Hi, the next job is a bean-to-cup coffee machine for small offices: ten or so people, no canteen, nobody trained to make coffee. They want espresso, long coffee and frothed milk from their own jug. Each customer has a different drinks list, so we must be able to change the list without changing the front. Plan on 20,000 a year.

It stands on a 600 mm deep worktop against a wall, plug and hose included, under cupboards 500 mm up, and gets 400 mm of width. Nobody should have to move it to fill it. Power is 230 V, 50 Hz, through the standard IEC 60320 C13 cord at 10 A. I want at least 2 L of usable water that people can carry to the tap. Some customers will plumb it in: their hose is 5 mm bore, 9 mm outside, regulated to 2 bar, and one failed part must not flood the machine. It should hold 250 g of beans, take up to 14 g of coffee a cup, and brew at 9 bar with water at about 90 °C. Cups run from 60 mm espresso cups to 120 mm mugs. Expect 20 coffees a day between emptyings, for five years. People should be able to change the grind without opening anything, and to clean whatever touches milk or wet coffee without tools. Fingers must stay away from the burrs and anything live; it will be tested to IEC 60335.

We're a plastics moulder with a hand assembly line. We have no unscrewing moulds and no plastic welding, so please design around that.

The designer's answer:

**What one espresso asks for**

The brewing chamber sets most of the loads, so I start there. Loose powder weighs about 0.32 g/cm³, so 14 g needs 44 cm³. A 43 mm bore, 42.4 mm deep, gives 62 cm³. At 9 bar each piston carries 0.9 N/mm² x 1,452 mm² = 1.3 kN. The small vibration pump I want to buy can reach 15 bar, or 2.2 kN, so its relief valve is set at 10 bar and the worst case is 1.5 kN. Twenty coffees a day over five working years is about 25,000 brews.

Heating 4 ml/s from 20 to 92 °C takes 4 x 4.19 x 72 = 1.2 kW. I fit 1,400 W. A 0.3 L boiler would need 90 kJ, or 65 s, before the first cup. A cast aluminium block of about 0.34 kg round a steel tube needs under 30 s, tube and heating plate included, so the block wins.

**Water at the side, mains behind a wall**

The tank could stand behind the housing. Let in by 41 mm, it would bring the depth to 555 mm, crowd the plug and hose, and have to be filled by pulling the machine forward. At the right side it is in reach. The housing is 302 mm wide, and the tank stands 41 mm inside it and 39 mm outside, on a support with feet of its own. It lifts about 16 mm off its valve and then comes out sideways, since there is no height under a cupboard to lift it right out.

Inside, a ribbed bulkhead of glass-filled, flame-retardant nylon stands across the housing. Brewing is in front of it; pump, heater and circuit board are behind. Hanging the works on the panels would mean disturbing hoses whenever a panel came off. The board's mains end gets a hood, and the heater block is earthed.

For plumbed machines, a level sensor closes the inlet valve. A second sensor is to cut it through its own transistor, the valve has two seats in series, and a notch in the tank spills into the outside niche, not into the housing.

**Holding 1.5 kN and still letting the puck out**

The chamber must open for powder, shut against 1.5 kN, then open for the puck. A lever press needs a latch or a motor that holds the load. I use two pistons on Tr12 x 2 lead screws: the lead angle is 3.3°, whose tangent of 0.058 is below the roughly 0.1 friction of greased steel on acetal, so they lock themselves. Each acetal gear is trapped against a hardened 3 mm steel plate, and an arm on a rod stops the spindle turning.

The lower piston stays in the chamber. The upper one rides on a carriage that a motor drives 60 mm along a fixed rack, so the same carriage brings the powder funnel over the chamber, then the piston, and on its next trip out a wiper pushes the raised puck into the bin. Six hooks under the deck take the upper thrust.

Chamber and pistons are glass-filled PPS for hot water. The chamber is bored after moulding, because a sliding seal cannot follow draft. The 3 mm O-ring sits in a 2.4 mm gap, a 20% squeeze.

A brew unit that lifts out would clean better. But this one is about 300 mm tall with three motors and two hoses, and each would need a coupling. I leave it in place, behind a magnetic service door with a 124 x 140 mm opening.

**Beans, cups and milk**

The hopper sits over the grinder, and its floor slopes all the way to the throat, under a screwed-in finger guard. The burrs are 54 mm, hardened stainless steel. To change the grind from the menu, a small motor turns a threaded ring by 45° each way. At 2 mm pitch that moves the upper burr 0.25 mm up or down, for gaps of 0.1 to 0.6 mm.

Cups range over 60 mm in height, so the spout slides 50 mm by hand, held by a squeezed felt pad. A hinged cup shelf would do the same, but it is one more wet thing to wash. Milk is drawn from the jug by a steam jet into a frother that pulls off its O-ring. A bought 7 inch touch display takes any drinks list; fixed buttons would tie the front moulding to one.

The grounds bin is L-shaped, because the lower piston's drive hangs down beside it, below its rim.

**What the tools and the line decide**

At 20,000 a year, panels, cover, base and tray are moulded in ABS with walls near 2.5 mm; slides core the side holes and screw lugs. Tank and hopper are clear SAN from polished tools. Without unscrewing moulds, I mould the threaded plastic parts plain and cut their threads afterwards. Without welding, the tank's shoe and handle are bonded on and the rest is mostly screwed. Spindles, pinions and jet are machined; screens are laser cut, because their 0.22 mm slots are too fine to punch.

I buy the pump, valves, flowmeter, motors, heating plate, display, mains inlet, sensors, O-rings and screws.

The base gets its feet, water sensor, inlet valve, tank support and heater. The bulkhead is loaded on the bench with brew unit, board, grinder, valves and pump, then lowered in and screwed from below. Hoses and wires follow. The panels drop into the base and are screwed from below, and the cover ties them together. Hopper, tank and tray come last.

**Against the brief**

- Width: met, 341 mm. Drawing the tank out sideways takes 382 mm for a moment.
- Height: met, 440 mm over the lid's grip. Beans must be poured through a 72 mm gap under the cupboard.
- Depth: met, 533 mm from the tray's grip to the tip of the hose's barb, leaving 67 mm for plug and hose.
- Power: met, 1,650 W / 230 V = 7.2 A.
- Water: met, 98 cm² x 23 cm between the low and high sensors = 2.25 L. Full, the tank weighs about 3 kg; its bonded handle is to be tested.
- Flooding: four barriers against overfilling, to be tested. With the tank out it is missed: the level sensors read dry, and only the tank's reed sensor keeps the inlet valve shut; a second lock must be added. A burst hose inside would drain the tank into the base while the inlet valve refilled it, so a water sensor in the base's sump shuts that valve. What is left in the tank comes at up to 0.62 x 12 mm² x 2.5 m/s = 19 ml/s. Three 8 mm drains, with rims 10 mm above the worktop, pass about 22 ml/s under 3 mm of water. So it stands at 13 mm, and the live parts begin at 42 mm. This too is to be tested, and the worktop gets wet. Without a clip the supply hose would depend on the 2 bar regulator, so its barb stands 11 mm out of the collar, with room for a 7 mm ear clip that must come in the box; it isn't in the parts list yet.
- Beans: met, 0.77 L x 0.38 g/cm³ = 290 g.
- Dose: met, 44 cm³ of powder in 62 cm³. Pressure, brewing temperature and milk froth: to be tested.
- Cups: met. The frother's tip clears the grid by 135 mm at the top; at the bottom the nozzles are 31 mm above a 60 mm cup.
- Twenty coffees: the 2 L bin gives each puck 100 cm³, about three times its size. How the pucks heap is to be tested. The tray holds about 1.1 L below its sensor, 55 ml a coffee; whether rinsing stays under that needs a trial too.
- Filling without moving the machine: met for water; under a deep cupboard the beans need a flat scoop; would you accept that? Cleaning without moving it is missed: the service door opens to the left, so in a 400 mm gap the machine must be pulled forward to wipe the brew unit. Its front feet would leave the worktop after about 140 mm, before the door comes clear, and it could fall. The door must move to the front, beside the spout; the room there has to be worked out.
- Drinks list: met, by the display.
- Grind: met, but the finest gap of 0.1 mm has no margin and depends on a shim picked for each grinder. Whether run-out lets the burrs touch there has to be worked out before release.
- Cleaning: met for tray, bin and frother, missed for brew unit and spout. The jug's milk hose is still to be drawn; it must pull off and rinse. The brew unit is only wiped in place and flushed with a tablet, and the spout's trough is only flushed. That falls short of a unit you can rinse under the tap. The spout's cover must pull off by hand, so that the trough can be wiped; its two screws also hold the spout to the slider, so the spout needs its own. Where those go beside the hoses, and what then holds the cover, has to be worked out. Is wiping enough for the brew unit, or is a lift-out one worth five couplings to you?
- Five years: missed by the carriage hooks, which worry me most; the rest is to be tested. At 10 bar each carries 242 N at 4.6 mm, about 20 MPa in plain bending. With the notch at the root I estimate up to 31 MPa, against roughly 35 that the nylon endures. At 9 bar it is up to 28; at 15 bar it would be 47, hence the 10 bar relief valve. The margin is still too thin for an estimate, so the hooks and the wall behind them need more thickness, still to be worked out. The lead screws also need their food grease; dry, they could overload the motors.
- IEC 60335 and finger access: to be tested. The heater's triac is warm: 5.6 W x 13.6 K/W above 40 °C gives 116 °C, with 125 allowed. That permits air of 48 °C at most, but it sits under the hood by the heater, so the air there has to be worked out and the heat sink perhaps enlarged.
- Tooling limits: met, no unscrewing moulds and no welding.

One point for the line: plugs differ between switches, solenoids and motors, but leads with the same plug, such as the four mains ones, can still be swapped, so each lead is checked against its header.

The model below doesn't have the front service door, the pull-off spout cover, the thicker hooks, the second lock on the inlet valve, the milk hose or the supply hose's clip yet. I won't release it until they are in.

design.py (build123d, millimetres) builds the pieces and their assembly, and ends with product, the parts list, where each made piece names the folder of its shop programs. Its other words: bodies: what moves as one, the first standing still; joins: how the copies of a body hold; joints: a tree, each at 0 in the pose drawn; stops: copies that meet at the end of a range; couples: gears, screws, belts and cables; followers: pushed along until they touch; springs: their two ends; cables: drawn only; order: each copy with the way it comes from, and how far; show: about six seconds of the product at work; in_place: wound, tied or threaded where it sits; yearly: how many are made in a year; spec: the ratings, loads, sizes and flows of such a product. Part 1 of 3:

FILE: design.py
"""Bean-to-cup office coffee machine. The rear faces -y, the tank stands at +x."""
from functools import cache
from math import acos, asin, cos, degrees, pi, radians, sin, sqrt, tan

from build123d import *


# Mouldings
WALL, DRAFT, PLAY = 2.5, 0.6, 0.3
LEAN = tan(radians(DRAFT))
PILOT = {2.2: 1.7, 2.9: 2.3, 3.5: 2.8, 4.2: 3.3}  # holes for thread-forming screws
CUT = Mode.SUBTRACT

# Housing
HALF, BOW = 151, 16
FRONT, TRAY_FRONT = 400, 500  # depth
FOOT, RIM, SEAM, TOP = 4, 39, 396.5, 403
FLOOR, SKIRT, PANEL = FOOT + WALL, SEAM + 1, HALF - WALL - PLAY
REAR_R = (HALF**2 + BOW**2) / (2 * BOW)
TOP_TABS = (-122.5, -50, 50, 122.5)
REAR_TABS, SIDE_TABS = (-122.5, 0, 122.5), (35, 240, 370)
LUG_IN, LUG_X, LEFT_LUGS, RIGHT_LUGS = 11.5, (-138, 138), (50, 300), (345,)  # each panel is screwed to base and cover
TAB_LOW, TAB_HIGH = (RIM - 6, RIM + 6), (SEAM - 6, TOP - WALL - 0.2)
VENT_X, VENT_Z, GROOVE, VENTS, VENT, VENT_PITCH = 95.5, 218.5, 269, 6, 36, 43.5
MAINS_X, MAINS_Y, MAINS_Z, RECESS, CUTOUT = 58, 7, 58, (51, 35), (44, 27.5)
PORT_X, PORT_Y, PORT_Z, PORT_HOLE, PORT_PAD = -40, 3, 22, 30.5, 46.5
G14, G14_PITCH, PORT_STEM, PORT_RELIEF = 13.16, 1.337, 11, (5.6, -2)  # G1/4 pipe thread
RAIL_X, RAIL_Y, RAIL_Z, RAIL_D, RAIL_R = 95, 385, (393, 414), 3, 7.5
FEET = [(x, y) for x in (-120, 120) for y in (60, 375)]
DRAINS, DRAIN_Z, SUMP = [(x, 100) for x in (20, 50, 80)], 10, (-56.7, 13, FLOOR - 1.8)  # for a burst hose; the water sensor lies in the sump
DOOR_Y, DOOR_Z, DOOR_T, DOOR_LEDGE = (238, 370), (172, 352), 5.5, (4, 20)  # service door
CATCHES, DOOR_REED, CATCH = [(304, 182), (304, 342)], (262, 342), (12, 3)  # its magnets

# Chassis
BULK, PLATE, CHASSIS_HALF, CHASSIS_Z = 206, 3, 145, (12, 392)
CHASSIS_SCREWS = [(x, BULK) for x in (-110, 0, 110)]
COVER_SCREWS = [(x, BULK) for x in (-RAIL_X, RAIL_X)]
LUG_SEATS = [(RIM + 0.5, 1), (CHASSIS_Z[1], -1)]  # height, and the way that the screw points
WINDOW_D, WINDOWS = 18, [(-120, 374), (-20, 70), (92, 259), (-30, 259)]
TOP_WINDOW, LOW_WINDOW, HOME_WINDOW, BREW_WINDOW = WINDOWS

# Tank
TANK_X, TANK_Y, TANK_FLOOR, SHELF = (110, 190), (55, 200), 87.5, 69
SUPPORT_Y, SUPPORT_OUT = (57.5, 197.5), 36
NICHE = (TANK_Y[0] - 1.5, TANK_Y[1] + 1.5), (SHELF - 0.44, SEAM + 5), (0, TANK_X[0] - 1 - HALF)
VALVE = (167, 127.5)  # tank valve
VALVE_LIFT, VALVE_PIN, POPPET, CLIP_Z, SPIGOT_END = 3, 73.5, 21.3, 4, SHELF + 1.5  # all ends above the shoe's rim
SEAT, COUPLING_EAR, COUPLING_MOUTH, BARB_Z, BARB_Y, BARB_END = 66.3, 21, 79.5, 49, 5.5, 140
SHELF_HOLES = [(-COUPLING_EAR, 3.8), (0, 26.4), (COUPLING_EAR, 3.8)]
REVEAL, PEG_X, LEVELS = 1.5, 100.5, (110, 340, 362)  # peg and heights of the low, high and overflow sensors
SUPPORT_SCREWS, TANK_MAGNET = [(y, 22) for y in (85, 170)], (119.5, VALVE[1], TANK_FLOOR - WALL - 3)

# Hopper: rows of height and width
GRINDER_Y, WELL = 158, 366
HOPPER_W, HOPPER_TOP, LID_SEAL, LID_H, CORNER = 166.5, 427.8, 3.3, 4.5, 12
HOPPER = [(WELL, 41), (401, 142.5), (423.5, 166), (HOPPER_TOP, HOPPER_W)]
GRIP_R, GRIP_H, GRIP_L = 186, 4.7, 72
GRIP_PEGS, PEG_D, PEG_HEAD = [(-32, 0), (32, 0)], 4, (7, 2)
GUARD_LEGS, GUARD_GAP, THROAT_SEAL = [(-26, 0), (26, 0)], 26, 1.6

# Gears of module 1 and their motors
PINION, NUT_GEAR, RING_GEAR, BACKLASH = 17, 49, 106, 0.1
MOTOR_D, MOTOR_L, MOTOR_SCREWS, SHAFT_D, SHAFT_FLAT, SHAFT_L = 37, 68, [(-15.5, 0), (15.5, 0)], 6, 2.5, 21
PINION_Z, PINION_HUB, PINION_BORE, SET_SCREW, SET_SCREW_Z = (4, 14), 14, 6.03, (4, 5), 17.5

# Grinder, heights from its motor's face
GRINDER_Z, CUP_FLOOR, CUP_R, CUP_OUT, CUP_TOP, CUP_GRIP, LEDGE, LUG = 310, 3.5, 31.5, 40.8, 36.5, 8, 18.9, 33
BURR_D, BURR_Z, BURR_GAP, LOWER_BURR, UPPER_BURR, BURR_FLANGE, FLANGE_T = 54, 15, 0.35, 8, 9, 73, 3
EYE_R, EYE_DEPTH, DISH_R, DISH = 15, 5, 22, 2.5
HEX, HEX_HOLE, SHOULDER, SHIM, STUD, STUD_END = 8, 8.1, 0.5, 0.3, 9.4, 20.5  # the shim is picked to set the finest gap
CUTS, CUT_SKEW, CUT_X, CUT_DEPTH = 30, 7, (9, 27.5), (4.4, 0.1)
KEY_R, KEY_W, KEY_CORNER = 34.1, 6, 2
RING_D, RING_PITCH, RING_BORE, CUP_THREAD, CUP_BORED = 76, 2, 73.8, 27, 24
RING_Z, RING_THREAD, RING_FLANGE, RING_NECK = BURR_Z + BURR_GAP + UPPER_BURR, (28, 35.2), (38.5, 42.5), 73
RING_RELIEF, RING_LAND, THREAD_PLAY, THREAD_START = 3, RING_D / 2 + 0.25, 0.4, CUP_TOP + 4  # play on the pitch diameter; the groove's height over the stop pin
RING_TURN, RING_TEETH, STOP_R, STOP_D, SETTER_Y = 45, 8, 46, 4, -(RING_GEAR + PINION) / 2
EAR_Y, EARS = (10, 13.5), [(x, z) for x in (-49, 49) for z in (8, 26)]
DUCT_W, DUCT_H, DUCT_Z, DUCT_END, GRINDER_MOTOR_SCREWS = 16, 12, 9.6, 68, [(-22, 0), (22, 0)]

# Brew unit, from the chamber's mouth
BREW_Y, DECK_Z, DECK_X, DECK_HALF, DECK_T = 271, 241, (-36.5, 138), 45, 4
BORE, STROKE, PISTON_H, SCREEN_T, SCREEN_D, SHIFT, PARK = 43, 42, 20, 0.3, 42.4, 60, 4
DEPTH = STROKE + 0.4  # the lower piston stops just under the scraper
CHAMBER, HUB, END_PLAY, LEAD_IN = DEPTH + PISTON_H, 24, 0.6, 2.5
PISTON_D, SEAL_D, SEAL_GROOVE = BORE - 0.5, 38.2, (-2, -6)
GEAR_Z = -PISTON_H - PLATE - HUB - END_PLAY  # face of the gear plate, from the piston's face
SPINDLE_D, SPINDLE_PITCH, SPINDLE_ROOT, SPINDLE_BORE = 12, 2, 9.5, 4  # Tr12 x 2; thread and thrust face run in food grease
STOP_Z, ARM_T, ARM_D, ARM_FLAT, GUIDE_Y, GUIDE = GEAR_Z - PLATE - STROKE, 8, 9, 3.3, -31, (6, 55)
SPINDLE_NOSE, SPINDLE_TOP, KEY_GROOVE, CLIP_GROOVE, CLIP_D = -2.6, -6.3, (-14, -12), (STOP_Z - ARM_T - 0.95, STOP_Z - ARM_T), 7
SPINDLE_NECK, PUSH_IN, THREAD_END, GROOVE_D, NECK_D = STOP_Z - ARM_T - 3, 16, -22, 9, 6  # the neck takes a 6 mm push-in fitting
SPINDLE_END = SPINDLE_NECK - PUSH_IN - 1
COLLET_GROOVE, COLLET_D = (SPINDLE_END + 10, SPINDLE_END + 11.1), 5.6
POSTS, DRIVE_Y = [(x, y) for x in (-25, 25) for y in (-29, 29)], (NUT_GEAR + PINION) / 2
SCREEN_SCREWS, SCREEN_HEAD, HOOK, HOOKS, HOOK_TIE = [(-13.5, 0), (13.5, 0)], 0.3, 32, [(-28.3, -11.2), (-8.4, 8.4), (11.2, 28.3)], 9.8
SWEEP_X, SWEEP_Y, RIB_Y = 52, DECK_HALF - 1 + PINION / 2, 35.8
FUNNEL_H, FUNNEL_POST, WIPER_D, WIPER_H = 67, (-SHIFT, 33), 47, 21
BRACKET_Y, BRACKET_SCREWS = -51, [(x, z) for x in (-62, -44) for z in (-26, -48)]
SWITCH_X, SWITCH_Z, SWITCH_T, SWITCH_HOLES = (SHIFT + 3, -3), DECK_Z + 8, 6.5, [(-7, -4.75), (-7, 4.75)]
SWITCH_PRESS = 1

# Front
TRAY_HALF, TRAY_BACK, BIN_TOP, GRID_T, MAGNET_AT, MAGNET_Z = 126, 215, 118, 0.8, (-20, 222), 24
BIN_FLOOR, TRAY_FULL, TRAY_CATCH, CATCH_GAP = 29, (-50, 26), 40, 2
TRAY_BAY = (-TRAY_HALF - 1, TRAY_HALF + 1), (FRONT - 5, FRONT + 5), (RIM, FLOOR)
POD_Z, POD_DEPTH, DISPLAY_SCREWS = 330, 22, [(x, z) for x in (-91, 91) for z in (-40, 40)]
SPOUT_Z, SPOUT_TRAVEL, COLLAR, COLLAR_END, PAD, PAD_GAP = 242, 50, (40, 28), 12, (56, 40), 2.8
COLLAR_R, PAD_R, PAD_T = 3.2, 4, 4
SPOUT_SCREWS, TROUGH, FROTHER_Y, NOZZLE_END = [(-12, 0), (12, 0)], (-41, -28), 44, -62
SOCKET_Y, SOCKET_Z = 28, (-21, -32)  # takes the coffee hose
FROTHER_L, FROTHER_D, MILK_Z, AIR_Z, AIR_D = 26, 12.4, -12, -9.5, 0.5
SPOUT_NOTCH = (-27.5, 27.5), (TROUGH[0] - 5, TROUGH[0] + 5), (0, -FROTHER_Y - 7)
JET_D, JET_PLUG, JET_TIP, JET_TOP, JET_BORE, JET_HOLE = 7.3, -21.5, -28, 11.5, 3, 1.2
JET_GROOVES = [(6, (TROUGH[0] - TROUGH[1] - 0.75, TROUGH[0] - TROUGH[1])), (5.2, (-19, -17))]  # for its clip and its O-ring

# Water parts
HEATER_AT, TUBE_D, TUBE_WALL, TUBE_R, TUBE_RUN, TUBE_END, SLAB = (-65, 124, 36), 5, 1, 7.5, (-58, 50), 92, (75, 58.5, 6)
PASSES, TUBE_NECK, TUBE_GROOVES, CLIP_BORE = 8, 4.4, [(82.2, 83.2), (84.8, 85.8)], 8.3
TUBE_HALF = (PASSES - 1) * TUBE_R
BLOCK_SCREWS, HEATER_SCREWS, EARTH = [(-69, 0), (69, 0)], [(x, y) for x in (-35, 35) for y in (-30, 30)], (-69, -30)
CARRIER_SCREWS, BOSS_TOP = [(-45, 0), (45, 0)], 17
INLET_SCREWS, INLET_OUT = [(PORT_X + x, 24) for x in (-21, 21)], 42
PUMP_X, PUMP_Y, PUMP_Z, MOUNT_T = 76, 172, (122, 180), 6
MOUNT_Z, METER_SCREWS = (PUMP_Z[0] - MOUNT_T, PUMP_Z[1]), [(-24, 0), (24, 0)]
VALVES_AT, VALVES_SCREWS, VALVES_PORTS, VALVES_IN = (13, 111), [(0, -18), (0, 54)], (-23, 0, 23), (29, BULK - HEATER_AT[1] - TUBE_HALF)
HOSE_D, VENT_FORK = 7, (234, 54)

# Power board
BOARD, BOARD_AT, BOARD_T, STANDOFF = (104, 250), (-90, 183), 1.6, 10
BOARD_SCREWS = [(-47, -120), (47, -120), (-47, 120), (47, 120), (-47, 14), (47, -2)]
MAINS_PITCH, PLUG_PITCH, VALVE_PITCH = 7.92, 2.5, 2  # JST VH; XH and XA; PH
VALVE_PLUGS, MOTOR_PLUGS = ("brew valve", "steam valve", "inlet valve"), ("sweep", "setter")  # PH and XA: no switch's XH lead fits a 24 V output
MAINS_PLUGS = {name: (x, -111) for name, x in (("mains", -38), ("pump", -16), ("grinder", 1), ("heater", 29))}
PLUGS = {name: (-38 + 17 * i, 115) for i, name in enumerate(("display", "upper", "sweep", "setter", "lower"))}
PLUGS |= {name: (41, 103 - 11 * i) for i, name in enumerate(("brew switch", "home switch", "high level", "brew valve", "steam valve", "inlet valve", "meter", "sensor", "tray"))}
PLUGS |= {name: (-17 + 19 * (i // 3), 43 - 11 * (i % 3)) for i, name in enumerate(("door", "tank", "low level", "overflow", "speed", "tray level", "water"))}
TRIAC_Y, TRIAC_LEG, TRIAC_TAB, TAB_T, SINK, SINK_WEB, SINK_HOLE = -89, 2.54, 3.15, 1.3, (35, 12.7, 38.1), 1.5, 18.3  # TO-220 on an SK 104
SINK_AT, STAGGER = (MAINS_PLUGS["heater"][0] - TRIAC_LEG, TRIAC_Y - TRIAC_TAB - SINK_WEB / 2), 4.6  # the middle leg is formed forward for creepage
TRIAC_LEGS, SINK_PINS = [(-TRIAC_LEG, TRIAC_TAB), (0, TRIAC_TAB + STAGGER), (TRIAC_LEG, TRIAC_TAB)], [(-12.7, 0), (12.7, 0)]
HOOD_X, HOOD_Z, HOOD_H, HOOD_WALL, HOOD_SCREWS = (-136, -33), (53, 185), 56, 2.2, [(-90, 47), (-27, 178)]


# ---------------------------------------------------------------- features
def grow(sketch, z, taper=DRAFT, mode=Mode.ADD, on=Plane.XY):
    """Extrudes from z[0] to z[1], narrowing on the way if it is over 3 long."""
    length = abs(z[1] - z[0])
    solid = extrude(sketch, length, taper=taper if length > 3.01 else 0, mode=Mode.PRIVATE)
    add(on.offset(z[0]) * (solid if z[1] > z[0] else solid.mirror(Plane.XY)), mode=mode)


def oblong(x, y, r=0):
    with BuildSketch() as s, Locations((sum(x) / 2, sum(y) / 2)):
        size = abs(x[1] - x[0]), abs(y[1] - y[0])
        RectangleRounded(*size, r) if r else Rectangle(*size)
    return s.sketch


def outline(points, r=0):
    area = sum(a[0] * b[1] - a[1] * b[0] for a, b in zip(points, [*points[1:], points[0]]))
    with BuildSketch() as s:
        Polygon(*points[::1 if area > 0 else -1], align=None)
        if r:
            fillet(s.vertices(), r)
    return s.sketch


def span(size, centre=0):
    return centre - size / 2, centre + size / 2


def moved(points, x, y):
    return [(x + a, y + b) for a, b in points]


def pad(x, y, z, r=0, **how):
    grow(oblong(x, y, r), z, **how)


def block(x, y, z, r=0, **how):
    pad(x, y, z, r, taper=0, **how)


def post(points, d, z, **how):
    with BuildSketch() as s, Locations(*points):
        Circle(d / 2)
    grow(s.sketch, z, **how)


def rod(d, z, at=(0, 0), **how):
    post([at], d, z, taper=0, **how)


def holes(points, d, z, **how):
    post(points, d, z, taper=0, mode=CUT, **how)


def pilots(points, screw, z, **how):
    """Cored holes for thread-forming screws, from the mouth at z[0]."""
    post(points, PILOT[screw] + 0.15, z, mode=CUT, **how)


def bosses(points, screw, z, depth, d=None):
    """Bosses from root z[0] to tip z[1], with pilot holes from the tip."""
    way = 1 if z[1] > z[0] else -1
    post(points, d or 2 * screw + 0.8, z)
    pilots(points, screw, (z[1], z[1] - way * depth))


def turned(profile, mode=Mode.ADD, on=Plane.XZ):
    revolve(on * outline(profile), Axis(on.origin, on.y_dir), mode=mode)


def groove(d, z, mode=CUT, outside=60):
    turned([(d / 2, z[0]), (outside / 2, z[0]), (outside / 2, z[1]), (d / 2, z[1])], mode)


def funnel(rows, r, mode=Mode.ADD, y=0):
    loft([Pos(0, y, z) * oblong(span(w), span(w), r) for z, w in rows], ruled=True, mode=mode)


def pipe(points, d, r, mode=Mode.ADD):
    with BuildLine() as line:
        FilletPolyline(*points, radius=r) if len(points) > 2 else Line(*points)
    with BuildSketch(Plane(points[0], z_dir=Vector(points[1]) - Vector(points[0]))) as s:
        Circle(d / 2)
    sweep(s.sketch, line.wire(), mode=mode)


def teeth(count, first=0, many=None):
    """Involute teeth on their root circle; one points to +y."""
    pitch, base, root = count / 2, count / 2 * cos(radians(20)), count / 2 - 1.25
    involute = lambda r: tan(acos(base / r)) - acos(base / r)
    half = lambda r: (pi / 2 - BACKLASH) / count + involute(pitch) - involute(r)
    flank = [(r * sin(half(r)), r * cos(half(r))) for r in (max(base, root - 0.1), pitch, pitch + 1)]
    with BuildSketch() as tooth:
        with BuildLine():
            ThreePointArc(*flank)
            Polyline((0, root - 1), (flank[0][0], root - 1), flank[0])
            Line(flank[2], (0, flank[2][1]))
            mirror(about=Plane.YZ)
        make_face()
    with BuildSketch() as s:
        Circle(root)
        with PolarLocations(0, many or count, first * 360 / count, (many or count) * 360 / count):
            add(tooth.sketch)
    return s.sketch


def hexagon(flats):
    with BuildSketch() as s:
        RegularPolygon(flats / 2, 6, major_radius=False)
    return s.sketch


def d_shape(d, flat):
    with BuildSketch() as s:
        Circle(d / 2)
        split(bisect_by=Plane.XZ.offset(flat), keep=Keep.BOTTOM)
    return s.sketch


# ---------------------------------------------------------------- housing
def rear_y(x):
    return REAR_R - sqrt(REAR_R**2 - x**2)


def plan(inset, notch=False):
    """The machine's outline from above, with or without the tank's niche."""
    with BuildSketch() as s:
        with Locations((0, REAR_R)):
            Circle(REAR_R - inset)
        add(oblong((inset - HALF, HALF - inset), (-1, FRONT - inset)), mode=Mode.INTERSECT)
        if notch:
            add(oblong((TANK_X[0] - 1 - inset, HALF + 1), (TANK_Y[0] - 1 - inset, TANK_Y[1] + 1 + inset)), mode=CUT)
        fillet(s.vertices(), 0.6 if inset else 1.5)
    return s.sketch


def band(x, inset):
    """A strip of the bowed rear, between two depths under its face."""
    with BuildSketch() as s:
        with Locations((0, REAR_R)):
            Circle(REAR_R - inset[0])
            Circle(REAR_R - inset[1], mode=CUT)
        add(oblong(x, (-1, 40)), mode=Mode.INTERSECT)
    return s.sketch


def stations(rear, front=()):
    """Planes on the outline where the panels have tabs; y points inward."""
    places = [((x, rear_y(x)), degrees(asin(x / REAR_R))) for x in rear] + [((x, FRONT), 180) for x in front]
    places += [((side * HALF, y), side * 90) for side in (-1, 1) for y in SIDE_TABS]
    return [Plane(Location(at, turn)) for at, turn in places]


# Each panel's lugs, as planes on its outer face with y up and z inward, and their screws seen from above
LUGS = {"rear": [Plane((x, rear_y(x), 0), (-1, 0, 0), (0, 1, 0)) for x in LUG_X], "front": [Plane((x, 0, 0)) for x in LUG_X],
        "left": [Plane((y, 0, 0)) for y in LEFT_LUGS], "right": [Plane((y, 0, 0), (-1, 0, 0), (0, 0, -1)) for y in RIGHT_LUGS]}
LUG_SCREWS = [(x, y) for x in LUG_X for y in (rear_y(x) + LUG_IN, FRONT - LUG_IN)]
LUG_SCREWS += [(side * (HALF - LUG_IN), y) for side, places in ((-1, LEFT_LUGS), (1, RIGHT_LUGS)) for y in places]


def lug_cores(panel, seat, way, mode=Mode.ADD):
    """A flat seat, a pilot hole, and a pocket that keeps the show face from sinking."""
    root = 4 if panel == "rear" else WALL + 0.2
    for on in LUGS[panel]:
        up = Plane(on.origin, -on.x_dir, on.y_dir)
        block(span(11), (root, LUG_IN + 6), (seat, seat - way * 60), mode=mode, on=up)
        pad(span(5.6), (root + 0.2, 7.8), (seat, seat + way * 14.5), mode=mode, on=up)
        post([(0, LUG_IN)], PILOT[4.2] + 0.15, (seat, seat + way * 14.5), mode=mode, on=up)


def lugs(panel):
    for seat, way in LUG_SEATS:
        for on in LUGS[panel]:
            pad(span(9), (seat - way * 0.4, seat + way * 17), (1.5, LUG_IN + 4.5), on=on)
        lug_cores(panel, seat, way, CUT)


def port_recess(mode=Mode.ADD):
    """A shallow ring round the water port, on an upright channel."""
    with BuildPart() as p:
        rod(33.6, (60, -10), (PORT_X, PORT_Z), on=Plane.XZ)
        block(span(17.5, PORT_X), (FOOT + 1, RIM), (60, -10), on=Plane.XZ)
        rod(2 * (REAR_R - 0.9), (0, RIM + 2), (0, REAR_R), mode=CUT)
    add(p.part, mode=mode)


def tabs(low, high, z):
    """Forked tabs that straddle the base's ribs, and plain ones for the cover."""
    for u in low:
        block(span(12, u), TAB_LOW, z)
        block(span(2, u), (TAB_LOW[0], RIM - 2.8), z, mode=CUT)
    for u in high:
        block(span(8, u), TAB_HIGH, z)

def make_base():
    with BuildPart() as p:
        grow(plan(0), (RIM, FOOT))
        grow(plan(WALL - 0.2), (RIM, FLOOR), mode=CUT)
        grow(band(span(PORT_PAD, PORT_X), (0.6, 24)), (FOOT, FOOT - 1.8))
        grow(band(span(PORT_PAD - 5, PORT_X), (3, 21.5)), (FLOOR, FLOOR - 1.8), mode=CUT)
        holes([(PORT_X, PORT_Z)], PORT_HOLE, (0, -5), on=Plane.XZ)
        port_recess(CUT)
        pad(*TRAY_BAY, mode=CUT)  # tray bay and all inside
        for on in stations(REAR_TABS):
            pad(span(1.9), (1.2, 9), (FLOOR, RIM - 3), on=on)
            pad(span(1.2), (4.7, 8.5), (RIM - 3, RIM), on=on)
        for side in (-1, 1):
            pad(span(1.8, side * (TRAY_HALF + 1.2)), (TRAY_BACK, FRONT - 1.5), (FLOOR, 14))
        pad(span(2 * TRAY_HALF + 5), (TRAY_BACK - 1.5, TRAY_BACK + 0.3), (FLOOR, 14))
        for points, seat in ((CHASSIS_SCREWS, CHASSIS_Z[0]), (LUG_SCREWS, LUG_SEATS[0][0])):
            post(points, 13.4, (FLOOR, seat))
            post(points, 9.4, (FOOT, seat - WALL), mode=CUT)
            holes(points, 4.5, (FOOT, seat))
        bosses(moved(CARRIER_SCREWS, *HEATER_AT[:2]) + INLET_SCREWS, 3.5, (FLOOR, BOSS_TOP), 11)
        holes(SUPPORT_SCREWS, 4.5, (HALF - 4, HALF), on=Plane.YZ)
        post(DRAINS, 12, (FLOOR, DRAIN_Z))
        holes(DRAINS, 8, (FOOT, DRAIN_Z))
    return p.part

def make_rear_panel():
    with BuildPart() as p:
        pad(span(RECESS[0] + 4, MAINS_X), (RIM, MAINS_Z + RECESS[1] / 2 + 2), (0, -MAINS_Y - 2), on=Plane.XZ)
        grow(band(span(2 * PANEL), (0, 20)), (RIM, SEAM), 0, Mode.INTERSECT)
        grow(band(span(2 * PANEL), (0, WALL)), (RIM, SEAM), 0)
        pad(span(RECESS[0], MAINS_X), span(RECESS[1], MAINS_Z), (0, -MAINS_Y), 3, mode=CUT, on=Plane.XZ)
        block(span(CUTOUT[0], MAINS_X), span(CUTOUT[1], MAINS_Z), (0, -12), 1, mode=CUT, on=Plane.XZ)
        for side in (-1, 1):
            x, slope = side * VENT_X, asin(side * VENT_X / REAR_R)
            face = Plane((x, rear_y(x), VENT_Z), (cos(slope), sin(slope), 0), (sin(slope), -cos(slope), 0))
            grow(band(span(7.6, x), (WALL, WALL + 1.2)), span(GROOVE + 6, VENT_Z), 0)
            pad(span(8), span(GROOVE + 2), (1.7, -1.5), taper=32, mode=CUT, on=face)
            for i in range(VENTS):
                block(span(2, x + side * 0.5), span(VENT, VENT_Z + (i - (VENTS - 1) / 2) * VENT_PITCH), (0, -15), mode=CUT, on=Plane.XZ)
        for x in TOP_TABS:
            grow(band(span(8, x), (WALL, WALL + 2)), TAB_HIGH, 0)
        for x in REAR_TABS:
            grow(band(span(12, x), (WALL, WALL + 2)), TAB_LOW, 0)
            block(span(2.6, x - 3.5 * x / REAR_R), (0, 30), (TAB_LOW[0], RIM - 2.8), mode=CUT)
        lugs("rear")
    return p.part


def door_plan(inset):
    return oblong((DOOR_Y[0] + inset, DOOR_Y[1] - inset), (DOOR_Z[0] + inset, DOOR_Z[1] - inset), 6 - inset)


DOOR_CATCH = DOOR_T + 1.2  # depth of the panel's magnets


def make_left_panel():
    """Lies in y and z of the machine, with its outer face at 0."""
    (side, end), back = DOOR_LEDGE, DOOR_T + WALL
    with BuildPart() as p:
        block((BOW, FRONT), (RIM, SEAM), (0, WALL))
        tabs(SIDE_TABS, SIDE_TABS, (WALL, WALL + 2))
        for z in (130, 220, 310):
            block((BOW + 3, DOOR_Y[1]), span(1.4, z), (WALL, WALL + 2.8))
        grow(door_plan(-2), (WALL, back))
        grow(door_plan(0), (0, DOOR_T), mode=CUT)
        block((DOOR_Y[0] + side, DOOR_Y[1] - side), (DOOR_Z[0] + end, DOOR_Z[1] - end), (DOOR_T, back), 4, mode=CUT)
        post(CATCHES, CATCH[0] + 3.5, (back, DOOR_CATCH + CATCH[1]))
        holes(CATCHES, CATCH[0] + 0.2, (DOOR_CATCH, DOOR_CATCH + CATCH[1]))
        lugs("left")
    return p.part


def make_service_door():
    """Lies flush in the left panel; two finger pockets leave a bar to pull it by."""
    magnets, y, z = [*CATCHES, DOOR_REED], sum(DOOR_Y) / 2, DOOR_Z[1] - DOOR_LEDGE[1] - 28
    with BuildPart() as p:
        grow(door_plan(PLAY), (0, DOOR_T))
        grow(door_plan(PLAY + 1.6), (DOOR_T, WALL), mode=CUT)
        post(magnets, CATCH[0] + 3, (WALL, DOOR_T))
        holes(magnets, CATCH[0] + 0.2, (WALL, DOOR_T))
        for side in (-1, 1):
            pad(span(24.4, y + side * 14), span(40.4, z), (WALL, 16), 6.2)
            pad(span(20, y + side * 14), span(36, z), (0, 16 - WALL), 4, mode=CUT)
    return p.part


def make_right_panel():
    depth = NICHE[2][1]
    with BuildPart() as p:  # niche for the tank
        pad((TANK_Y[0] - 4, TANK_Y[1] + 4), (SHELF - 3, SEAM), (0, depth - WALL))
        block((BOW, FRONT), (RIM, SEAM), (0, -WALL))
        pad(*NICHE, mode=CUT)
        block(span(26, VALVE[1]), (RIM, BARB_Z + 8), (0, -WALL), mode=CUT)
        tabs(SIDE_TABS, SIDE_TABS, (-WALL, -WALL - 2))
        for z in (130, 220, 310):
            block((BULK - 1, DOOR_Y[1]), span(1.4, z), (-WALL, -WALL - 2.8))
        lugs("right")
    return p.part


def make_top_cover():
    under, legs = TOP - WALL, moved(GUARD_LEGS, 0, GRINDER_Y)
    with BuildPart() as p:
        grow(plan(0, True), (SKIRT, TOP))
        grow(plan(WALL - 0.2, True), (SKIRT, under), mode=CUT)
        for on in stations(TOP_TABS, TOP_TABS):
            block(span(14), (4.7, 6.1), (under, SKIRT), on=on)
        for x in (-RAIL_X, RAIL_X):
            pad(span(1.6, x), (20, RAIL_Y), (under, RAIL_Z[0]))
        funnel([(WELL - WALL, 79), (under, 149.5)], CORNER + WALL, y=GRINDER_Y)
        funnel([(WELL, 76.8), (401, 143.3), (TOP, 145.6)], CORNER, CUT, GRINDER_Y)
        rod(46, (WELL - WALL, WELL - 4), (0, GRINDER_Y))
        holes([(0, GRINDER_Y)], 37, (WELL, WELL - 4))
        holes([(0, GRINDER_Y)], 41.4, (WELL, WELL - THROAT_SEAL))  # an O-ring keeps spills in the well
        post(legs, 7.6, (WELL - WALL, WELL - 11))
        pilots(legs, 3.5, (WELL, WELL - 9.5))
        post(COVER_SCREWS + LUG_SCREWS, 13, (under, CHASSIS_Z[1]))
        post(COVER_SCREWS + LUG_SCREWS, 9, (TOP, CHASSIS_Z[1] + WALL), mode=CUT)
        holes(COVER_SCREWS + LUG_SCREWS, 4.5, (TOP, CHASSIS_Z[1]))
        post([(-RAIL_X, RAIL_Y), (RAIL_X, RAIL_Y)], 7, (under, RAIL_Z[0] - 1.5))
        holes([(-RAIL_X, RAIL_Y), (RAIL_X, RAIL_Y)], RAIL_D + 0.2, (TOP, RAIL_Z[0]))
        block((RAIL_X - 2, TANK_X[0] - 2), span(28, VALVE[1]), (under - 2, under))  # socket for the tank's tongue and peg
        post([(PEG_X, VALVE[1])], 10.5, (under - 2, under - 12.5))
        block((RAIL_X, TANK_X[0] + 2), span(23, VALVE[1]), (TOP, under - 0.2), 2, mode=CUT)
        post([(PEG_X, VALVE[1])], 7, (under, under - 10.5), mode=CUT)
    return p.part


def make_cup_rail():
    with BuildPart() as p:
        pipe([(-RAIL_X, 0, RAIL_Z[0]), (-RAIL_X, 0, RAIL_Z[1]), (RAIL_X, 0, RAIL_Z[1]), (RAIL_X, 0, RAIL_Z[0])], RAIL_D, RAIL_R)
    return p.part


STEM_PROFILE = [(G14 / 2 - 1, -PORT_STEM), (G14 / 2, 1 - PORT_STEM), (G14 / 2, PORT_RELIEF[1])]


def make_port_fitting():
    with BuildPart() as p:
        rod(28.3, (0, WALL))
        post([(0, 0)], 13.7, (WALL, 9), taper=2)
        pad(span(27.5), span(4.8), (WALL, 8), 2.2, taper=4)
        post([(0, 0)], 10.6, (9, WALL), taper=1, mode=CUT)
        turned([(0, WALL), (3.15, WALL), (3.15, 16.8), (3.3, 17), (2.7, 20), (0, 20)])  # barb for a 5 x 9 hose from a 2 bar supply, with room for a clip beyond the collar
        turned([(0, -PORT_STEM), *STEM_PROFILE, PORT_RELIEF, (PORT_RELIEF[0], 0), (0, 0)])
        post([(0, 0)], 7, (-PORT_STEM, -0.5), mode=CUT)
        holes([(0, 0)], 3.2, (-1, 20))
    return p.part


def make_chassis():
    """Lies in x and z of the machine; +z is its rear side, away from the brew unit."""
    reach = BULK - GRINDER_Y - EAR_Y[1]
    ears = moved(EARS, 0, GRINDER_Z)
    small = moved(METER_SCREWS, PUMP_X, BARB_Z) + moved(VALVES_SCREWS, *VALVES_AT) + HOOD_SCREWS
    switches = [(x - way * a, SWITCH_Z + b) for x, way in zip(SWITCH_X, (1, -1)) for a, b in SWITCH_HOLES]
    with BuildPart() as p:
        block(span(2 * CHASSIS_HALF), CHASSIS_Z, (0, -PLATE), 2)
        block(span(160), (WELL, TOP), (0, -PLATE), 4, mode=CUT)
        for side in (-1, 1):
            pad(span(2.4, side * (CHASSIS_HALF - 2)), (CHASSIS_Z[0] + 2, CHASSIS_Z[1] - 2), (-PLATE, -24))
        for z in (90, 178, 358):
            pad(span(2 * CHASSIS_HALF - 4), span(2, z), (-PLATE, -12))
        for points, z, way in ((CHASSIS_SCREWS, CHASSIS_Z[0], 1), (COVER_SCREWS, CHASSIS_Z[1], -1)):
            for x, _ in points:
                on = Plane((x, z, 0), (way, 0, 0), (0, 0, 1))
                turned([(0, 0), (4.2, 0), (4.2, 15), (1.5, 17.5), (0, 17.5)], on=on)
                turned([(0, 0), (PILOT[4.2] / 2 + 0.1, 0), (PILOT[4.2] / 2 - 0.1, 15), (0, 15)], CUT, on)
        bosses(ears, 4.2, (0, reach), 14, 9.6)
        post(ears, 5, (-PLATE, reach - 16), mode=CUT)
        bosses(moved(BOARD_SCREWS, *BOARD_AT), 2.9, (0, STANDOFF), STANDOFF)
        bosses(moved(BRACKET_SCREWS, 0, DECK_Z), 4.2, (-PLATE, BULK - BREW_Y - BRACKET_Y), 11)
        post(small, 7.6, (-PLATE, -12.5))
        pilots(small, 3.5, (0, -11))
        post(switches, 5.2, (0, 6))
        pilots(switches, 2.2, (-PLATE, 4.5))
        for z in (DECK_Z - DECK_T - 1.3, DECK_Z + 1.4):  # ledges hold the deck's far end and stop the carriage
            pad((SHIFT + HOOK - 0.1, DECK_X[1]), span(2.8, z), (-PLATE, BULK - BREW_Y + DECK_HALF - 4))
        block(span(DUCT_W + 6), span(DUCT_H + 6, GRINDER_Z + DUCT_Z), (0, -PLATE), 2, mode=CUT)
        for z in MOUNT_Z:
            block(span(16, PUMP_X), (z, z + MOUNT_T), (0, -PLATE), mode=CUT)
        holes([(VALVES_AT[0] + x, VALVES_AT[1]) for x in VALVES_PORTS], HOSE_D + 2, (0, -PLATE))
        holes(WINDOWS, WINDOW_D, (0, -PLATE))
        catch, face = [(TRAY_CATCH, MAGNET_Z)], BULK - TRAY_BACK + PLAY  # a magnet holds the tray home
        post(catch, CATCH[0] + 4.5, (-PLATE, face))
        holes(catch, CATCH[0] + 0.2, (face, face + CATCH[1]))
        post(catch, CATCH[0] - 1, (0, face + CATCH[1] + WALL), mode=CUT)
        prong = BULK - VENT_FORK[0]  # a fork pinches the vent hose over the tray
        pad(span(16, VALVES_AT[0]), span(3, VENT_FORK[1]), (-PLATE, prong - 6))
        pad(span(HOSE_D - 0.5, VALVES_AT[0]), span(4, VENT_FORK[1]), (prong - 6, prong + 4), mode=CUT)
    return p.part


# ---------------------------------------------------------------- hopper
def make_hopper():
    with BuildPart() as p:
        funnel(HOPPER, CORNER)  # the floor slopes all the way to the throat
        post(GUARD_LEGS, 16, (WELL + 11, WELL))  # sunk seats for the guard's legs
        funnel([(WELL + 2, 33), (401.7, 138.6), (424, 162), (HOPPER_TOP, HOPPER_W - 4)], CORNER - 2, CUT)
        post(GUARD_LEGS, 12, (WELL + 14, WELL + 2), mode=CUT)
        post([(0, 0)], 36.2, (WELL, WELL - 17))  # throat
        post([(0, 0)], 32.4, (WELL + 2, WELL - 17), mode=CUT)
        holes(GUARD_LEGS, 3.8, (WELL, WELL + 2))
    return p.part


def make_finger_guard():
    with BuildPart() as p:
        turned([(0, GUARD_GAP + 7), (31.5, GUARD_GAP), (34, GUARD_GAP), (34, GUARD_GAP + 1.5), (0, GUARD_GAP + 9)])
        post(GUARD_LEGS, 11.6, (GUARD_GAP + WALL, 0))
        post(GUARD_LEGS, 8, (GUARD_GAP + 9, WALL), mode=CUT)
        holes(GUARD_LEGS, 3.8, (0, WALL))
    return p.part


def make_hopper_lid():
    square = lambda inset: oblong(span(HOPPER_W - 2 * inset), span(HOPPER_W - 2 * inset), CORNER - inset)
    with BuildPart() as p:
        grow(square(0), (0, LID_H))
        grow(square(2.4), (0, -LID_SEAL - 3))
        grow(square(4.1), (-LID_SEAL - 3, LID_H - WALL), mode=CUT)
        turned([(0, -5), (18, -5), (26, LID_H - WALL), (0, LID_H - WALL)])  # finger dish
        turned([(0, -2.8), (17, -2.8), (25.3, LID_H), (0, LID_H)], CUT)
        holes(GRIP_PEGS, PEG_D + 0.15, (LID_H, LID_H - WALL))
    return p.part


def make_lid_seal():
    with BuildPart() as p:
        block(span(HOPPER_W + 0.2), span(HOPPER_W + 0.2), (0, LID_SEAL), CORNER)
        block(span(HOPPER_W - 5.6), span(HOPPER_W - 5.6), (0, LID_SEAL), CORNER - 2.8, mode=CUT)
    return p.part


def make_lid_grip():
    with BuildPart() as p:
        pad(span(GRIP_L), span(16), (0, GRIP_H + 1), 4, taper=5)
        rod(2 * GRIP_R, (-10, 10), (0, GRIP_H - GRIP_R), mode=Mode.INTERSECT, on=Plane.XZ)
        rod(2 * GRIP_R - 6, (-10, 10), (0, GRIP_H - GRIP_R), mode=CUT, on=Plane.XZ)
        post(GRIP_PEGS, PEG_D, (0, -WALL))
        post(GRIP_PEGS, PEG_HEAD[0], (-WALL, -WALL - PEG_HEAD[1]))
    return p.part


# ---------------------------------------------------------------- tank, about its valve
TANK = tuple(x - VALVE[0] for x in TANK_X), tuple(y - VALVE[1] for y in TANK_Y)


def tank_plan(inset, r=5):
    return oblong(*((a + inset, b - inset) for a, b in TANK), r)


SPILLWAY = (TANK[0][0] - 3, TANK[0][0] + 5), span(40), (SEAM, SEAM - 16)  # an overflow runs down outside the housing


def make_tank():
    with BuildPart() as p:
        grow(tank_plan(0, 6), (SEAM, TANK_FLOOR), 0.52)
        grow(tank_plan(WALL, 3.5), (SEAM, TANK_FLOOR + WALL), 0.52, CUT)
        pad(*SPILLWAY, mode=CUT)
        post([(0, 0)], 16.5, (TANK_FLOOR, SPIGOT_END + 2))  # spigot and fluted valve guide
        turned([(0, SPIGOT_END), (7.2, SPIGOT_END), (8, SPIGOT_END + 2), (0, SPIGOT_END + 2)])
        post([(0, 0)], 12, (SPIGOT_END, TANK_FLOOR), mode=CUT)
        with BuildSketch(Plane.XY.offset(TANK_FLOOR)):
            Circle(2.15)
            with PolarLocations(2.2, 3):
                RectangleRounded(3.4, 2.2, 0.8)
        extrude(amount=WALL, mode=CUT)
    return p.part


def make_tank_shoe():
    with BuildPart() as p:
        grow(tank_plan(2.8, 3.5), (SHELF + REVEAL, TANK_FLOOR - 2))
        grow(tank_plan(4, 2.3), (SHELF, SHELF + REVEAL))
        grow(tank_plan(4, 2.3), (TANK_FLOOR - 2, TANK_FLOOR))
        grow(tank_plan(2.8 + WALL, 1), (SHELF, TANK_FLOOR - WALL), mode=CUT)
        holes([(0, 0)], 17, (TANK_FLOOR - WALL, TANK_FLOOR))
    return p.part


def make_tank_handle():
    """A collar bonded into the tank's mouth: a bar between two filling openings, and a peg that hooks into the top cover."""
    middle, half = sum(TANK[0]) / 2, (TANK_X[1] - TANK_X[0]) / 2
    edge = [(5, -17.5), (14.5, -8), (22, -7), (24, -2.5), (26, -7), (31.5, -5.5), (half - 6, -2), (half - 5.9, 0), (half, 0), (half, -20)]
    with BuildPart() as p:
        for y in (TANK[1][0] + 3.5, TANK[1][1] - 3.5):  # webs rest on the rim and lie against the walls
            pad(span(2 * half - 3, middle), span(1.8, y), (SKIRT, SEAM - 17.5))
        for side in (-1, 1):
            grow(outline([(middle + side * x, SEAM + z) for x, z in edge]), (-80, 80), 0, CUT, Plane.XZ)
        grow(tank_plan(0, 6), (SKIRT, TOP))
        grow(tank_plan(WALL, 3.5), (TOP, SKIRT + WALL), mode=CUT)
        for side in (-1, 1):
            block((middle + side * 8, middle + side * 33), span(124), (SKIRT, TOP), 5, mode=CUT)
            pad(span(2, middle + side * 6.5), (TANK[1][0] + 3.5, TANK[1][1] - 3.5), (SKIRT, SEAM - 11))
        block((PEG_X - 4 - VALVE[0], TANK[0][0] + 2), span(20), (TOP - WALL, TOP), 1)
        post([(PEG_X - VALVE[0], 0)], 5.6, (TOP - WALL, TOP - WALL - 10), taper=9)
    return p.part


def make_tank_lid():
    with BuildPart() as p:
        grow(tank_plan(WALL + PLAY, 3.2), (SKIRT + WALL, SKIRT + 2 * WALL))
        holes([(TANK[0][0] + 19.5, 0)], 18, (SKIRT, TOP))  # for a finger, and for air
    return p.part


def make_tank_support():
    """Lies in y and z of the machine, open toward the base."""
    with BuildPart() as p:
        pad(SUPPORT_Y, (FOOT - 1, SHELF + 1), (0, SUPPORT_OUT + 1))
        grow(outline([(0, FOOT), (0, SHELF), (SUPPORT_OUT, SHELF), (SUPPORT_OUT - 1.3, FOOT)]), (0, -FRONT), 0, Mode.INTERSECT, Plane.ZY)
        fillet(p.faces().sort_by(Axis.Z)[-1].edges().sort_by(SortBy.LENGTH)[:2], 3)
        pad((SUPPORT_Y[0] + WALL, SUPPORT_Y[1] - WALL), (FLOOR, SHELF - WALL), (0, SUPPORT_OUT - 3.2), 1.5, mode=CUT)
        bosses(SUPPORT_SCREWS, 4.2, (SUPPORT_OUT - 3, 0), 30, 8.8)
        for offset, d in SHELF_HOLES:
            holes([(VALVE[0] - HALF, VALVE[1] + offset)], d, (SEAT - 1, SHELF), on=Plane.ZX)
    return p.part


TAILS, COUPLING_TOP = [(-BARB_Y, BARB_Z), (BARB_Y, BARB_Z)], SEAT - 0.3


def tail_bores(mode=Mode.ADD):
    post(TAILS, 3.9, (BARB_END - VALVE[0], -2.5), mode=mode, on=Plane.YZ)

def make_coupling():
    ears, bottom, top = [(0, -COUPLING_EAR), (0, COUPLING_EAR)], BARB_Z - 4.5, COUPLING_TOP
    with BuildPart() as p:
        turned([(0, bottom - WALL), (10.7, bottom - WALL), (10.9, top - 8), (12.8, top - 5), (12.9, top), (12.75, COUPLING_MOUTH), (0, COUPLING_MOUTH)])
        pad(span(10), span(2 * COUPLING_EAR + 10), (top, top - 3.2), 4.9)
        post(ears, 7.8, (top - WALL, top - 11))
        post(ears, 7, (top, SEAT))
        pilots(ears, 3.5, (SEAT, top - 11))
        post(TAILS, 6.4, (-6, BARB_END - VALVE[0]), on=Plane.YZ)
        post([(0, 0)], 18, (COUPLING_MOUTH, bottom), mode=CUT)
        post([(0, 0)], 21.6, (COUPLING_MOUTH, COUPLING_MOUTH - 3.6), mode=CUT)
        tail_bores(CUT)
        post([(0, 0)], 4.1, (bottom, VALVE_PIN))
    return p.part


def make_coupling_cap():
    """Keeps the seal in, and leads the spigot to it from 4 mm off."""
    lip, top = COUPLING_MOUTH + 0.2, COUPLING_MOUTH + 4.5
    with BuildPart() as p:
        block(span(10), span(2 * COUPLING_EAR + 10), (SHELF, SHELF + WALL), 4.9)
        turned([(0, SHELF), (15.3, SHELF), (15.15, top - 3), (13.3, top), (0, top)])
        turned([(0, SHELF), (13.2, SHELF), (13.05, lip), (8.6, lip), (8.6, lip + 0.8), (12.6, top), (0, top)], CUT)
        holes([(0, -COUPLING_EAR), (0, COUPLING_EAR)], 3.8, (SHELF, SHELF + WALL))
    return p.part


POPPET_PROFILE = [(1.7, 0), (2, 0.3), (2, POPPET - 1.4), (4.05, POPPET - 1.4), (4.05, POPPET), (7, POPPET), (7, POPPET + 2)]
POPPET_GROOVE, CLIP_GROOVE_Z = 3.2, (CLIP_Z - 0.1, CLIP_Z + 0.6)


def make_poppet():
    with BuildPart() as p:
        turned([(0, 0), *POPPET_PROFILE, (0, POPPET + 2)])
        groove(POPPET_GROOVE, CLIP_GROOVE_Z)
    return p.part


SPRING_D, SPRING_WIRE, SPRING_L = 6.8, 0.5, TANK_FLOOR - VALVE_PIN - CLIP_GROOVE_Z[1]


def make_valve_spring():
    return make_ring(SPRING_D - 2 * SPRING_WIRE, SPRING_D, SPRING_L)

# ---------------------------------------------------------------- grinder
def duct_bore(mode=Mode.ADD):
    pad(span(DUCT_W + 0.8), span(DUCT_H + 0.8, DUCT_Z + 0.1), (-DUCT_END, -28), 1, mode=mode, on=Plane.XZ)


def make_grinder_body():
    with BuildPart() as p:
        pad(span(2 * (EARS[-1][0] + 7)), (EAR_Y[0], EAR_Y[1] + 1), (CUP_TOP, 1))
        block(span(120), (EAR_Y[1], 20), (0, CUP_TOP), mode=CUT)  # flat seats for the chassis
        turned([(0, 0), (31, 0), (31.2, -CUP_GRIP), (34.3, -CUP_GRIP), (34.6, 15.5), (CUP_OUT - 0.2, 21.5), (CUP_OUT, CUP_TOP), (0, CUP_TOP)])
        grow(outline([(-24, -30), (-22, SETTER_Y - 10), (22, SETTER_Y - 10), (24, -30)], 4), (CUP_TOP, LUG))
        pad(span(DUCT_W + 5), span(DUCT_H + 5, DUCT_Z), (-28, -DUCT_END), 2.5, on=Plane.XZ)
        turned([(0, CUP_FLOOR), (CUP_R - 0.2, CUP_FLOOR), (CUP_R, LEDGE), (35, LEDGE), (35.1, LEDGE + 1.6), (36.7, LEDGE + 1.6), (36.75, CUP_BORED), (RING_BORE / 2, CUP_BORED),
                (RING_BORE / 2, CUP_THREAD), (RING_D / 2, CUP_THREAD), (RING_D / 2, CUP_TOP), (0, CUP_TOP)], CUT)
        duct_bore(CUT)
        for side in (-1, 1):  # keys for the upper burr
            pad((side * (KEY_R + PLAY), side * 38), span(KEY_W - 0.4), (LEDGE, CUP_BORED - 0.5), KEY_CORNER - 0.3)
        holes(EARS, 4.5, (-5, -20), on=Plane.XZ)
        holes([(0, 0)], 22, (0, CUP_FLOOR))  # for the shaft seal
        with Locations(*[(x, y, CUP_FLOOR) for x, y in GRINDER_MOTOR_SCREWS]):
            CounterSinkHole(2.25, 4.5, CUP_FLOOR, 90)
        holes([(0, SETTER_Y)], 12.2, (LUG, CUP_TOP))
        holes(moved(MOTOR_SCREWS, 0, SETTER_Y), 3.4, (LUG, CUP_TOP))
        rod(9, (CUP_TOP, CUP_TOP + 1.4), (0, -STOP_R))
        holes([(0, -STOP_R)], STOP_D - 0.03, (LUG, CUP_TOP + 1.4))
    return p.part


def make_impeller():
    seat = BURR_Z - LOWER_BURR
    with BuildPart() as p:
        rod(2 * CUP_R - 1.2, (seat - 3, seat))
        post([(0, 0)], 16, (seat - 3, SHOULDER + SHIM))
        for turn in (0, 120, 240):
            pad((BURR_D / 2 + 0.4, CUP_R - 0.8), span(3.5), (seat, LEDGE - 1), on=Plane.XY.rotated((0, 0, turn)))
        grow(hexagon(HEX + 0.2), (0, seat), 0, CUT)
    return p.part


def burr_face():
    """The dish that takes the beans in, and skewed vee grooves that run out shallow at the rim."""
    turned([(0, 0), (0, -DISH), (EYE_R, -DISH), (DISH_R, 0)], CUT)
    run = Vector(CUT_X[1] - CUT_X[0], 0, CUT_DEPTH[0] - CUT_DEPTH[1])
    wide = 5 / sqrt(1 - (run.Z / run.X) ** 2)
    vee = outline([(CUT_SKEW, -CUT_DEPTH[0]), (CUT_SKEW + wide, 5 - CUT_DEPTH[0]), (CUT_SKEW - wide, 5 - CUT_DEPTH[0])])
    with BuildPart() as cut:
        extrude(Plane.YZ.offset(CUT_X[0]) * vee, run.length, run.normalized())
    with PolarLocations(0, CUTS):
        add(cut.part, mode=CUT)


def make_lower_burr():
    with BuildPart() as p:
        rod(BURR_D, (-LOWER_BURR, 0))
        holes([(0, 0)], 2 * EYE_R, (-EYE_DEPTH, 0))
        burr_face()
        grow(hexagon(HEX_HOLE), (-LOWER_BURR, 0), 0, CUT)
    return p.part


def make_upper_burr():
    with BuildPart() as p:
        rod(BURR_D, (-UPPER_BURR, 0))
        rod(BURR_FLANGE, (-UPPER_BURR, FLANGE_T - UPPER_BURR))
        holes([(0, 0)], 2 * EYE_R, (-UPPER_BURR, 0))
        burr_face()
        for side in (-1, 1):
            block((side * KEY_R, side * 45), span(KEY_W), (-UPPER_BURR, 0), KEY_CORNER, mode=CUT)
    return p.part


SKIRT_PROFILE = [(RING_NECK / 2, RING_Z), (RING_NECK / 2, RING_THREAD[0] - 1), (RING_D / 2, RING_THREAD[0] + 0.5), (RING_D / 2, RING_THREAD[1])]


def make_adjusting_ring():
    (low, top), neck, land = RING_FLANGE, RING_NECK / 2, RING_THREAD[1] + RING_RELIEF
    with BuildSketch() as arc:
        add(teeth(RING_GEAR, RING_GEAR // 2 - 15, 31))
        add(outline([(0, 0), (-70, -47), (-70, -70), (70, -70), (70, -47)]), mode=Mode.INTERSECT)
        Circle(CUP_OUT)
        SlotArc(Edge.make_circle(STOP_R, start_angle=270 - RING_TURN + 0.25, end_angle=270 + RING_TURN - 0.25), STOP_D + 0.4, mode=CUT)
    with BuildPart() as p:
        grow(arc.sketch, (low, low + RING_TEETH), 0)
        post([(0, 0)], 2 * STOP_R + STOP_D + 1.4, (low + RING_TEETH, top), mode=CUT)
        turned([(0, RING_Z), *SKIRT_PROFILE, (neck, RING_THREAD[1]), (neck, land), (RING_LAND, land), (RING_LAND, low), (0, low)])
        post([(0, 0)], 69, (top, RING_Z + 3), mode=CUT)
        post([(0, 0)], 42.4, (RING_Z + 3, top))
        turned([(0, RING_Z), (EYE_R + 0.5, RING_Z), (18.4, RING_Z + 3.5), (18.6, top), (0, top)], CUT)
    return p.part


@cache
def make_pinion():
    with BuildPart() as p:
        grow(teeth(PINION), PINION_Z, 0)
        rod(PINION_HUB, (PINION_Z[1], SHAFT_L))
        holes([(0, 0)], PINION_BORE, (PINION_Z[0], SHAFT_L))
        holes([(0, SET_SCREW_Z)], SET_SCREW[0], (0, PINION_HUB), on=Plane.XZ)
    return p.part


# ---------------------------------------------------------------- brew unit
def make_brew_body():
    floor, plate, home = -CHAMBER - PLATE, GEAR_Z - DEPTH, SHIFT + SWEEP_X
    pitch, thick = SWEEP_Y - PINION / 2, (pi / 2 - BACKLASH) / 2
    rack = [(home + (k + 0.5) * pi + side * (thick - h * tan(radians(20))), pitch + h) for k in range(-22, 5) for side, h in ((-1, -1.25), (-1, 1), (1, 1), (1, -1.25))]
    edge = [(rack[0][0] - 1.6, DECK_HALF), (rack[0][0] - 0.8, pitch - 1.25), *rack, (rack[-1][0] + 0.8, pitch - 1.25), (rack[-1][0] + 1.6, DECK_HALF)]
    with BuildPart() as p:
        grow(outline([(DECK_X[0], DECK_HALF), (DECK_X[0], -26), (-72, -26), (-72, BRACKET_Y - 1), (-HOOK, BRACKET_Y - 1), (-HOOK, -DECK_HALF), (DECK_X[1], -DECK_HALF),
                      (DECK_X[1], DECK_HALF), *edge[::-1]]), (0, -DECK_T))  # the rack lies on the front edge, clear of the grounds
        holes([(SHIFT, 0)], BORE - 3, (0, -DECK_T))  # the parked piston drips into the tray
        pad((-71, -HOOK - 2), (BRACKET_Y - 0.9, BRACKET_Y + 3.5), (-DECK_T, -56))
        block((-80, 0), (BRACKET_Y - 5, BRACKET_Y), (0, -60), mode=CUT)
        holes(BRACKET_SCREWS, 4.5, (-BRACKET_Y, -BRACKET_Y - 4), on=Plane.XZ)
        for x in (-69, -HOOK - 4.5):
            pad(span(2.8, x), (BRACKET_Y + 1, -27), (-DECK_T, -40))
        for start, side in ((-69, -1), (-HOOK, 1)):  # ribs carry the deck close to the hooks
            pad((start, DECK_X[1] - 2), span(2.8, side * RIB_Y), (-DECK_T, -18))
            for x in (-8, 8):
                pad(span(2.8, x), (side * BORE / 2, side * RIB_Y), (-DECK_T, -18))
        for x, y in POSTS[:2]:
            pad(span(76), span(3), (-DECK_T, -CHAMBER), on=Plane(x_dir=(x, y, 0), z_dir=(0, 0, 1), origin=(0, 0, 0)))
        post([(0, 0)], BORE + 7, (-DECK_T, floor))
        bosses(POSTS, 4.2, (-DECK_T, plate), 15, 12)
        post(POSTS, 7, (0, plate + 17), mode=CUT)
        turned([(0, 0), (BORE / 2 + LEAD_IN * tan(radians(30)), 0), (BORE / 2, -LEAD_IN), (BORE / 2, -CHAMBER), (0, -CHAMBER)], CUT)
        gear_seat(floor, -1)
    return p.part


def gear_seat(z, way):
    """The spindle's hole in a floor, and a collar round the gear's hub."""
    rod(21.6, (z, z + way * 3))
    holes([(0, 0)], 17.6, (z, z + way * 3))
    holes([(0, 0)], SPINDLE_D + 0.6, (z, z - way * PLATE))


def hook_windows(mode=Mode.ADD):
    """The openings over the hooks, through which the mould forms them and their rounded roots."""
    for x in HOOKS:
        with BuildPart() as p:
            pad(x, (DECK_HALF - 6.7, DECK_HALF + PLAY + 1.2), (6, -DECK_T - PLAY))
            fillet(p.faces().sort_by(Axis.Z)[0].edges().sort_by(Axis.Y)[-1], 1)
            mirror(about=Plane.XZ)
        add(p.part, mode=mode)


def wiper_room():
    return oblong((-2 * SHIFT, WIPER_D / 2 - SHIFT), span(WIPER_D), WIPER_D / 2 - 0.5)
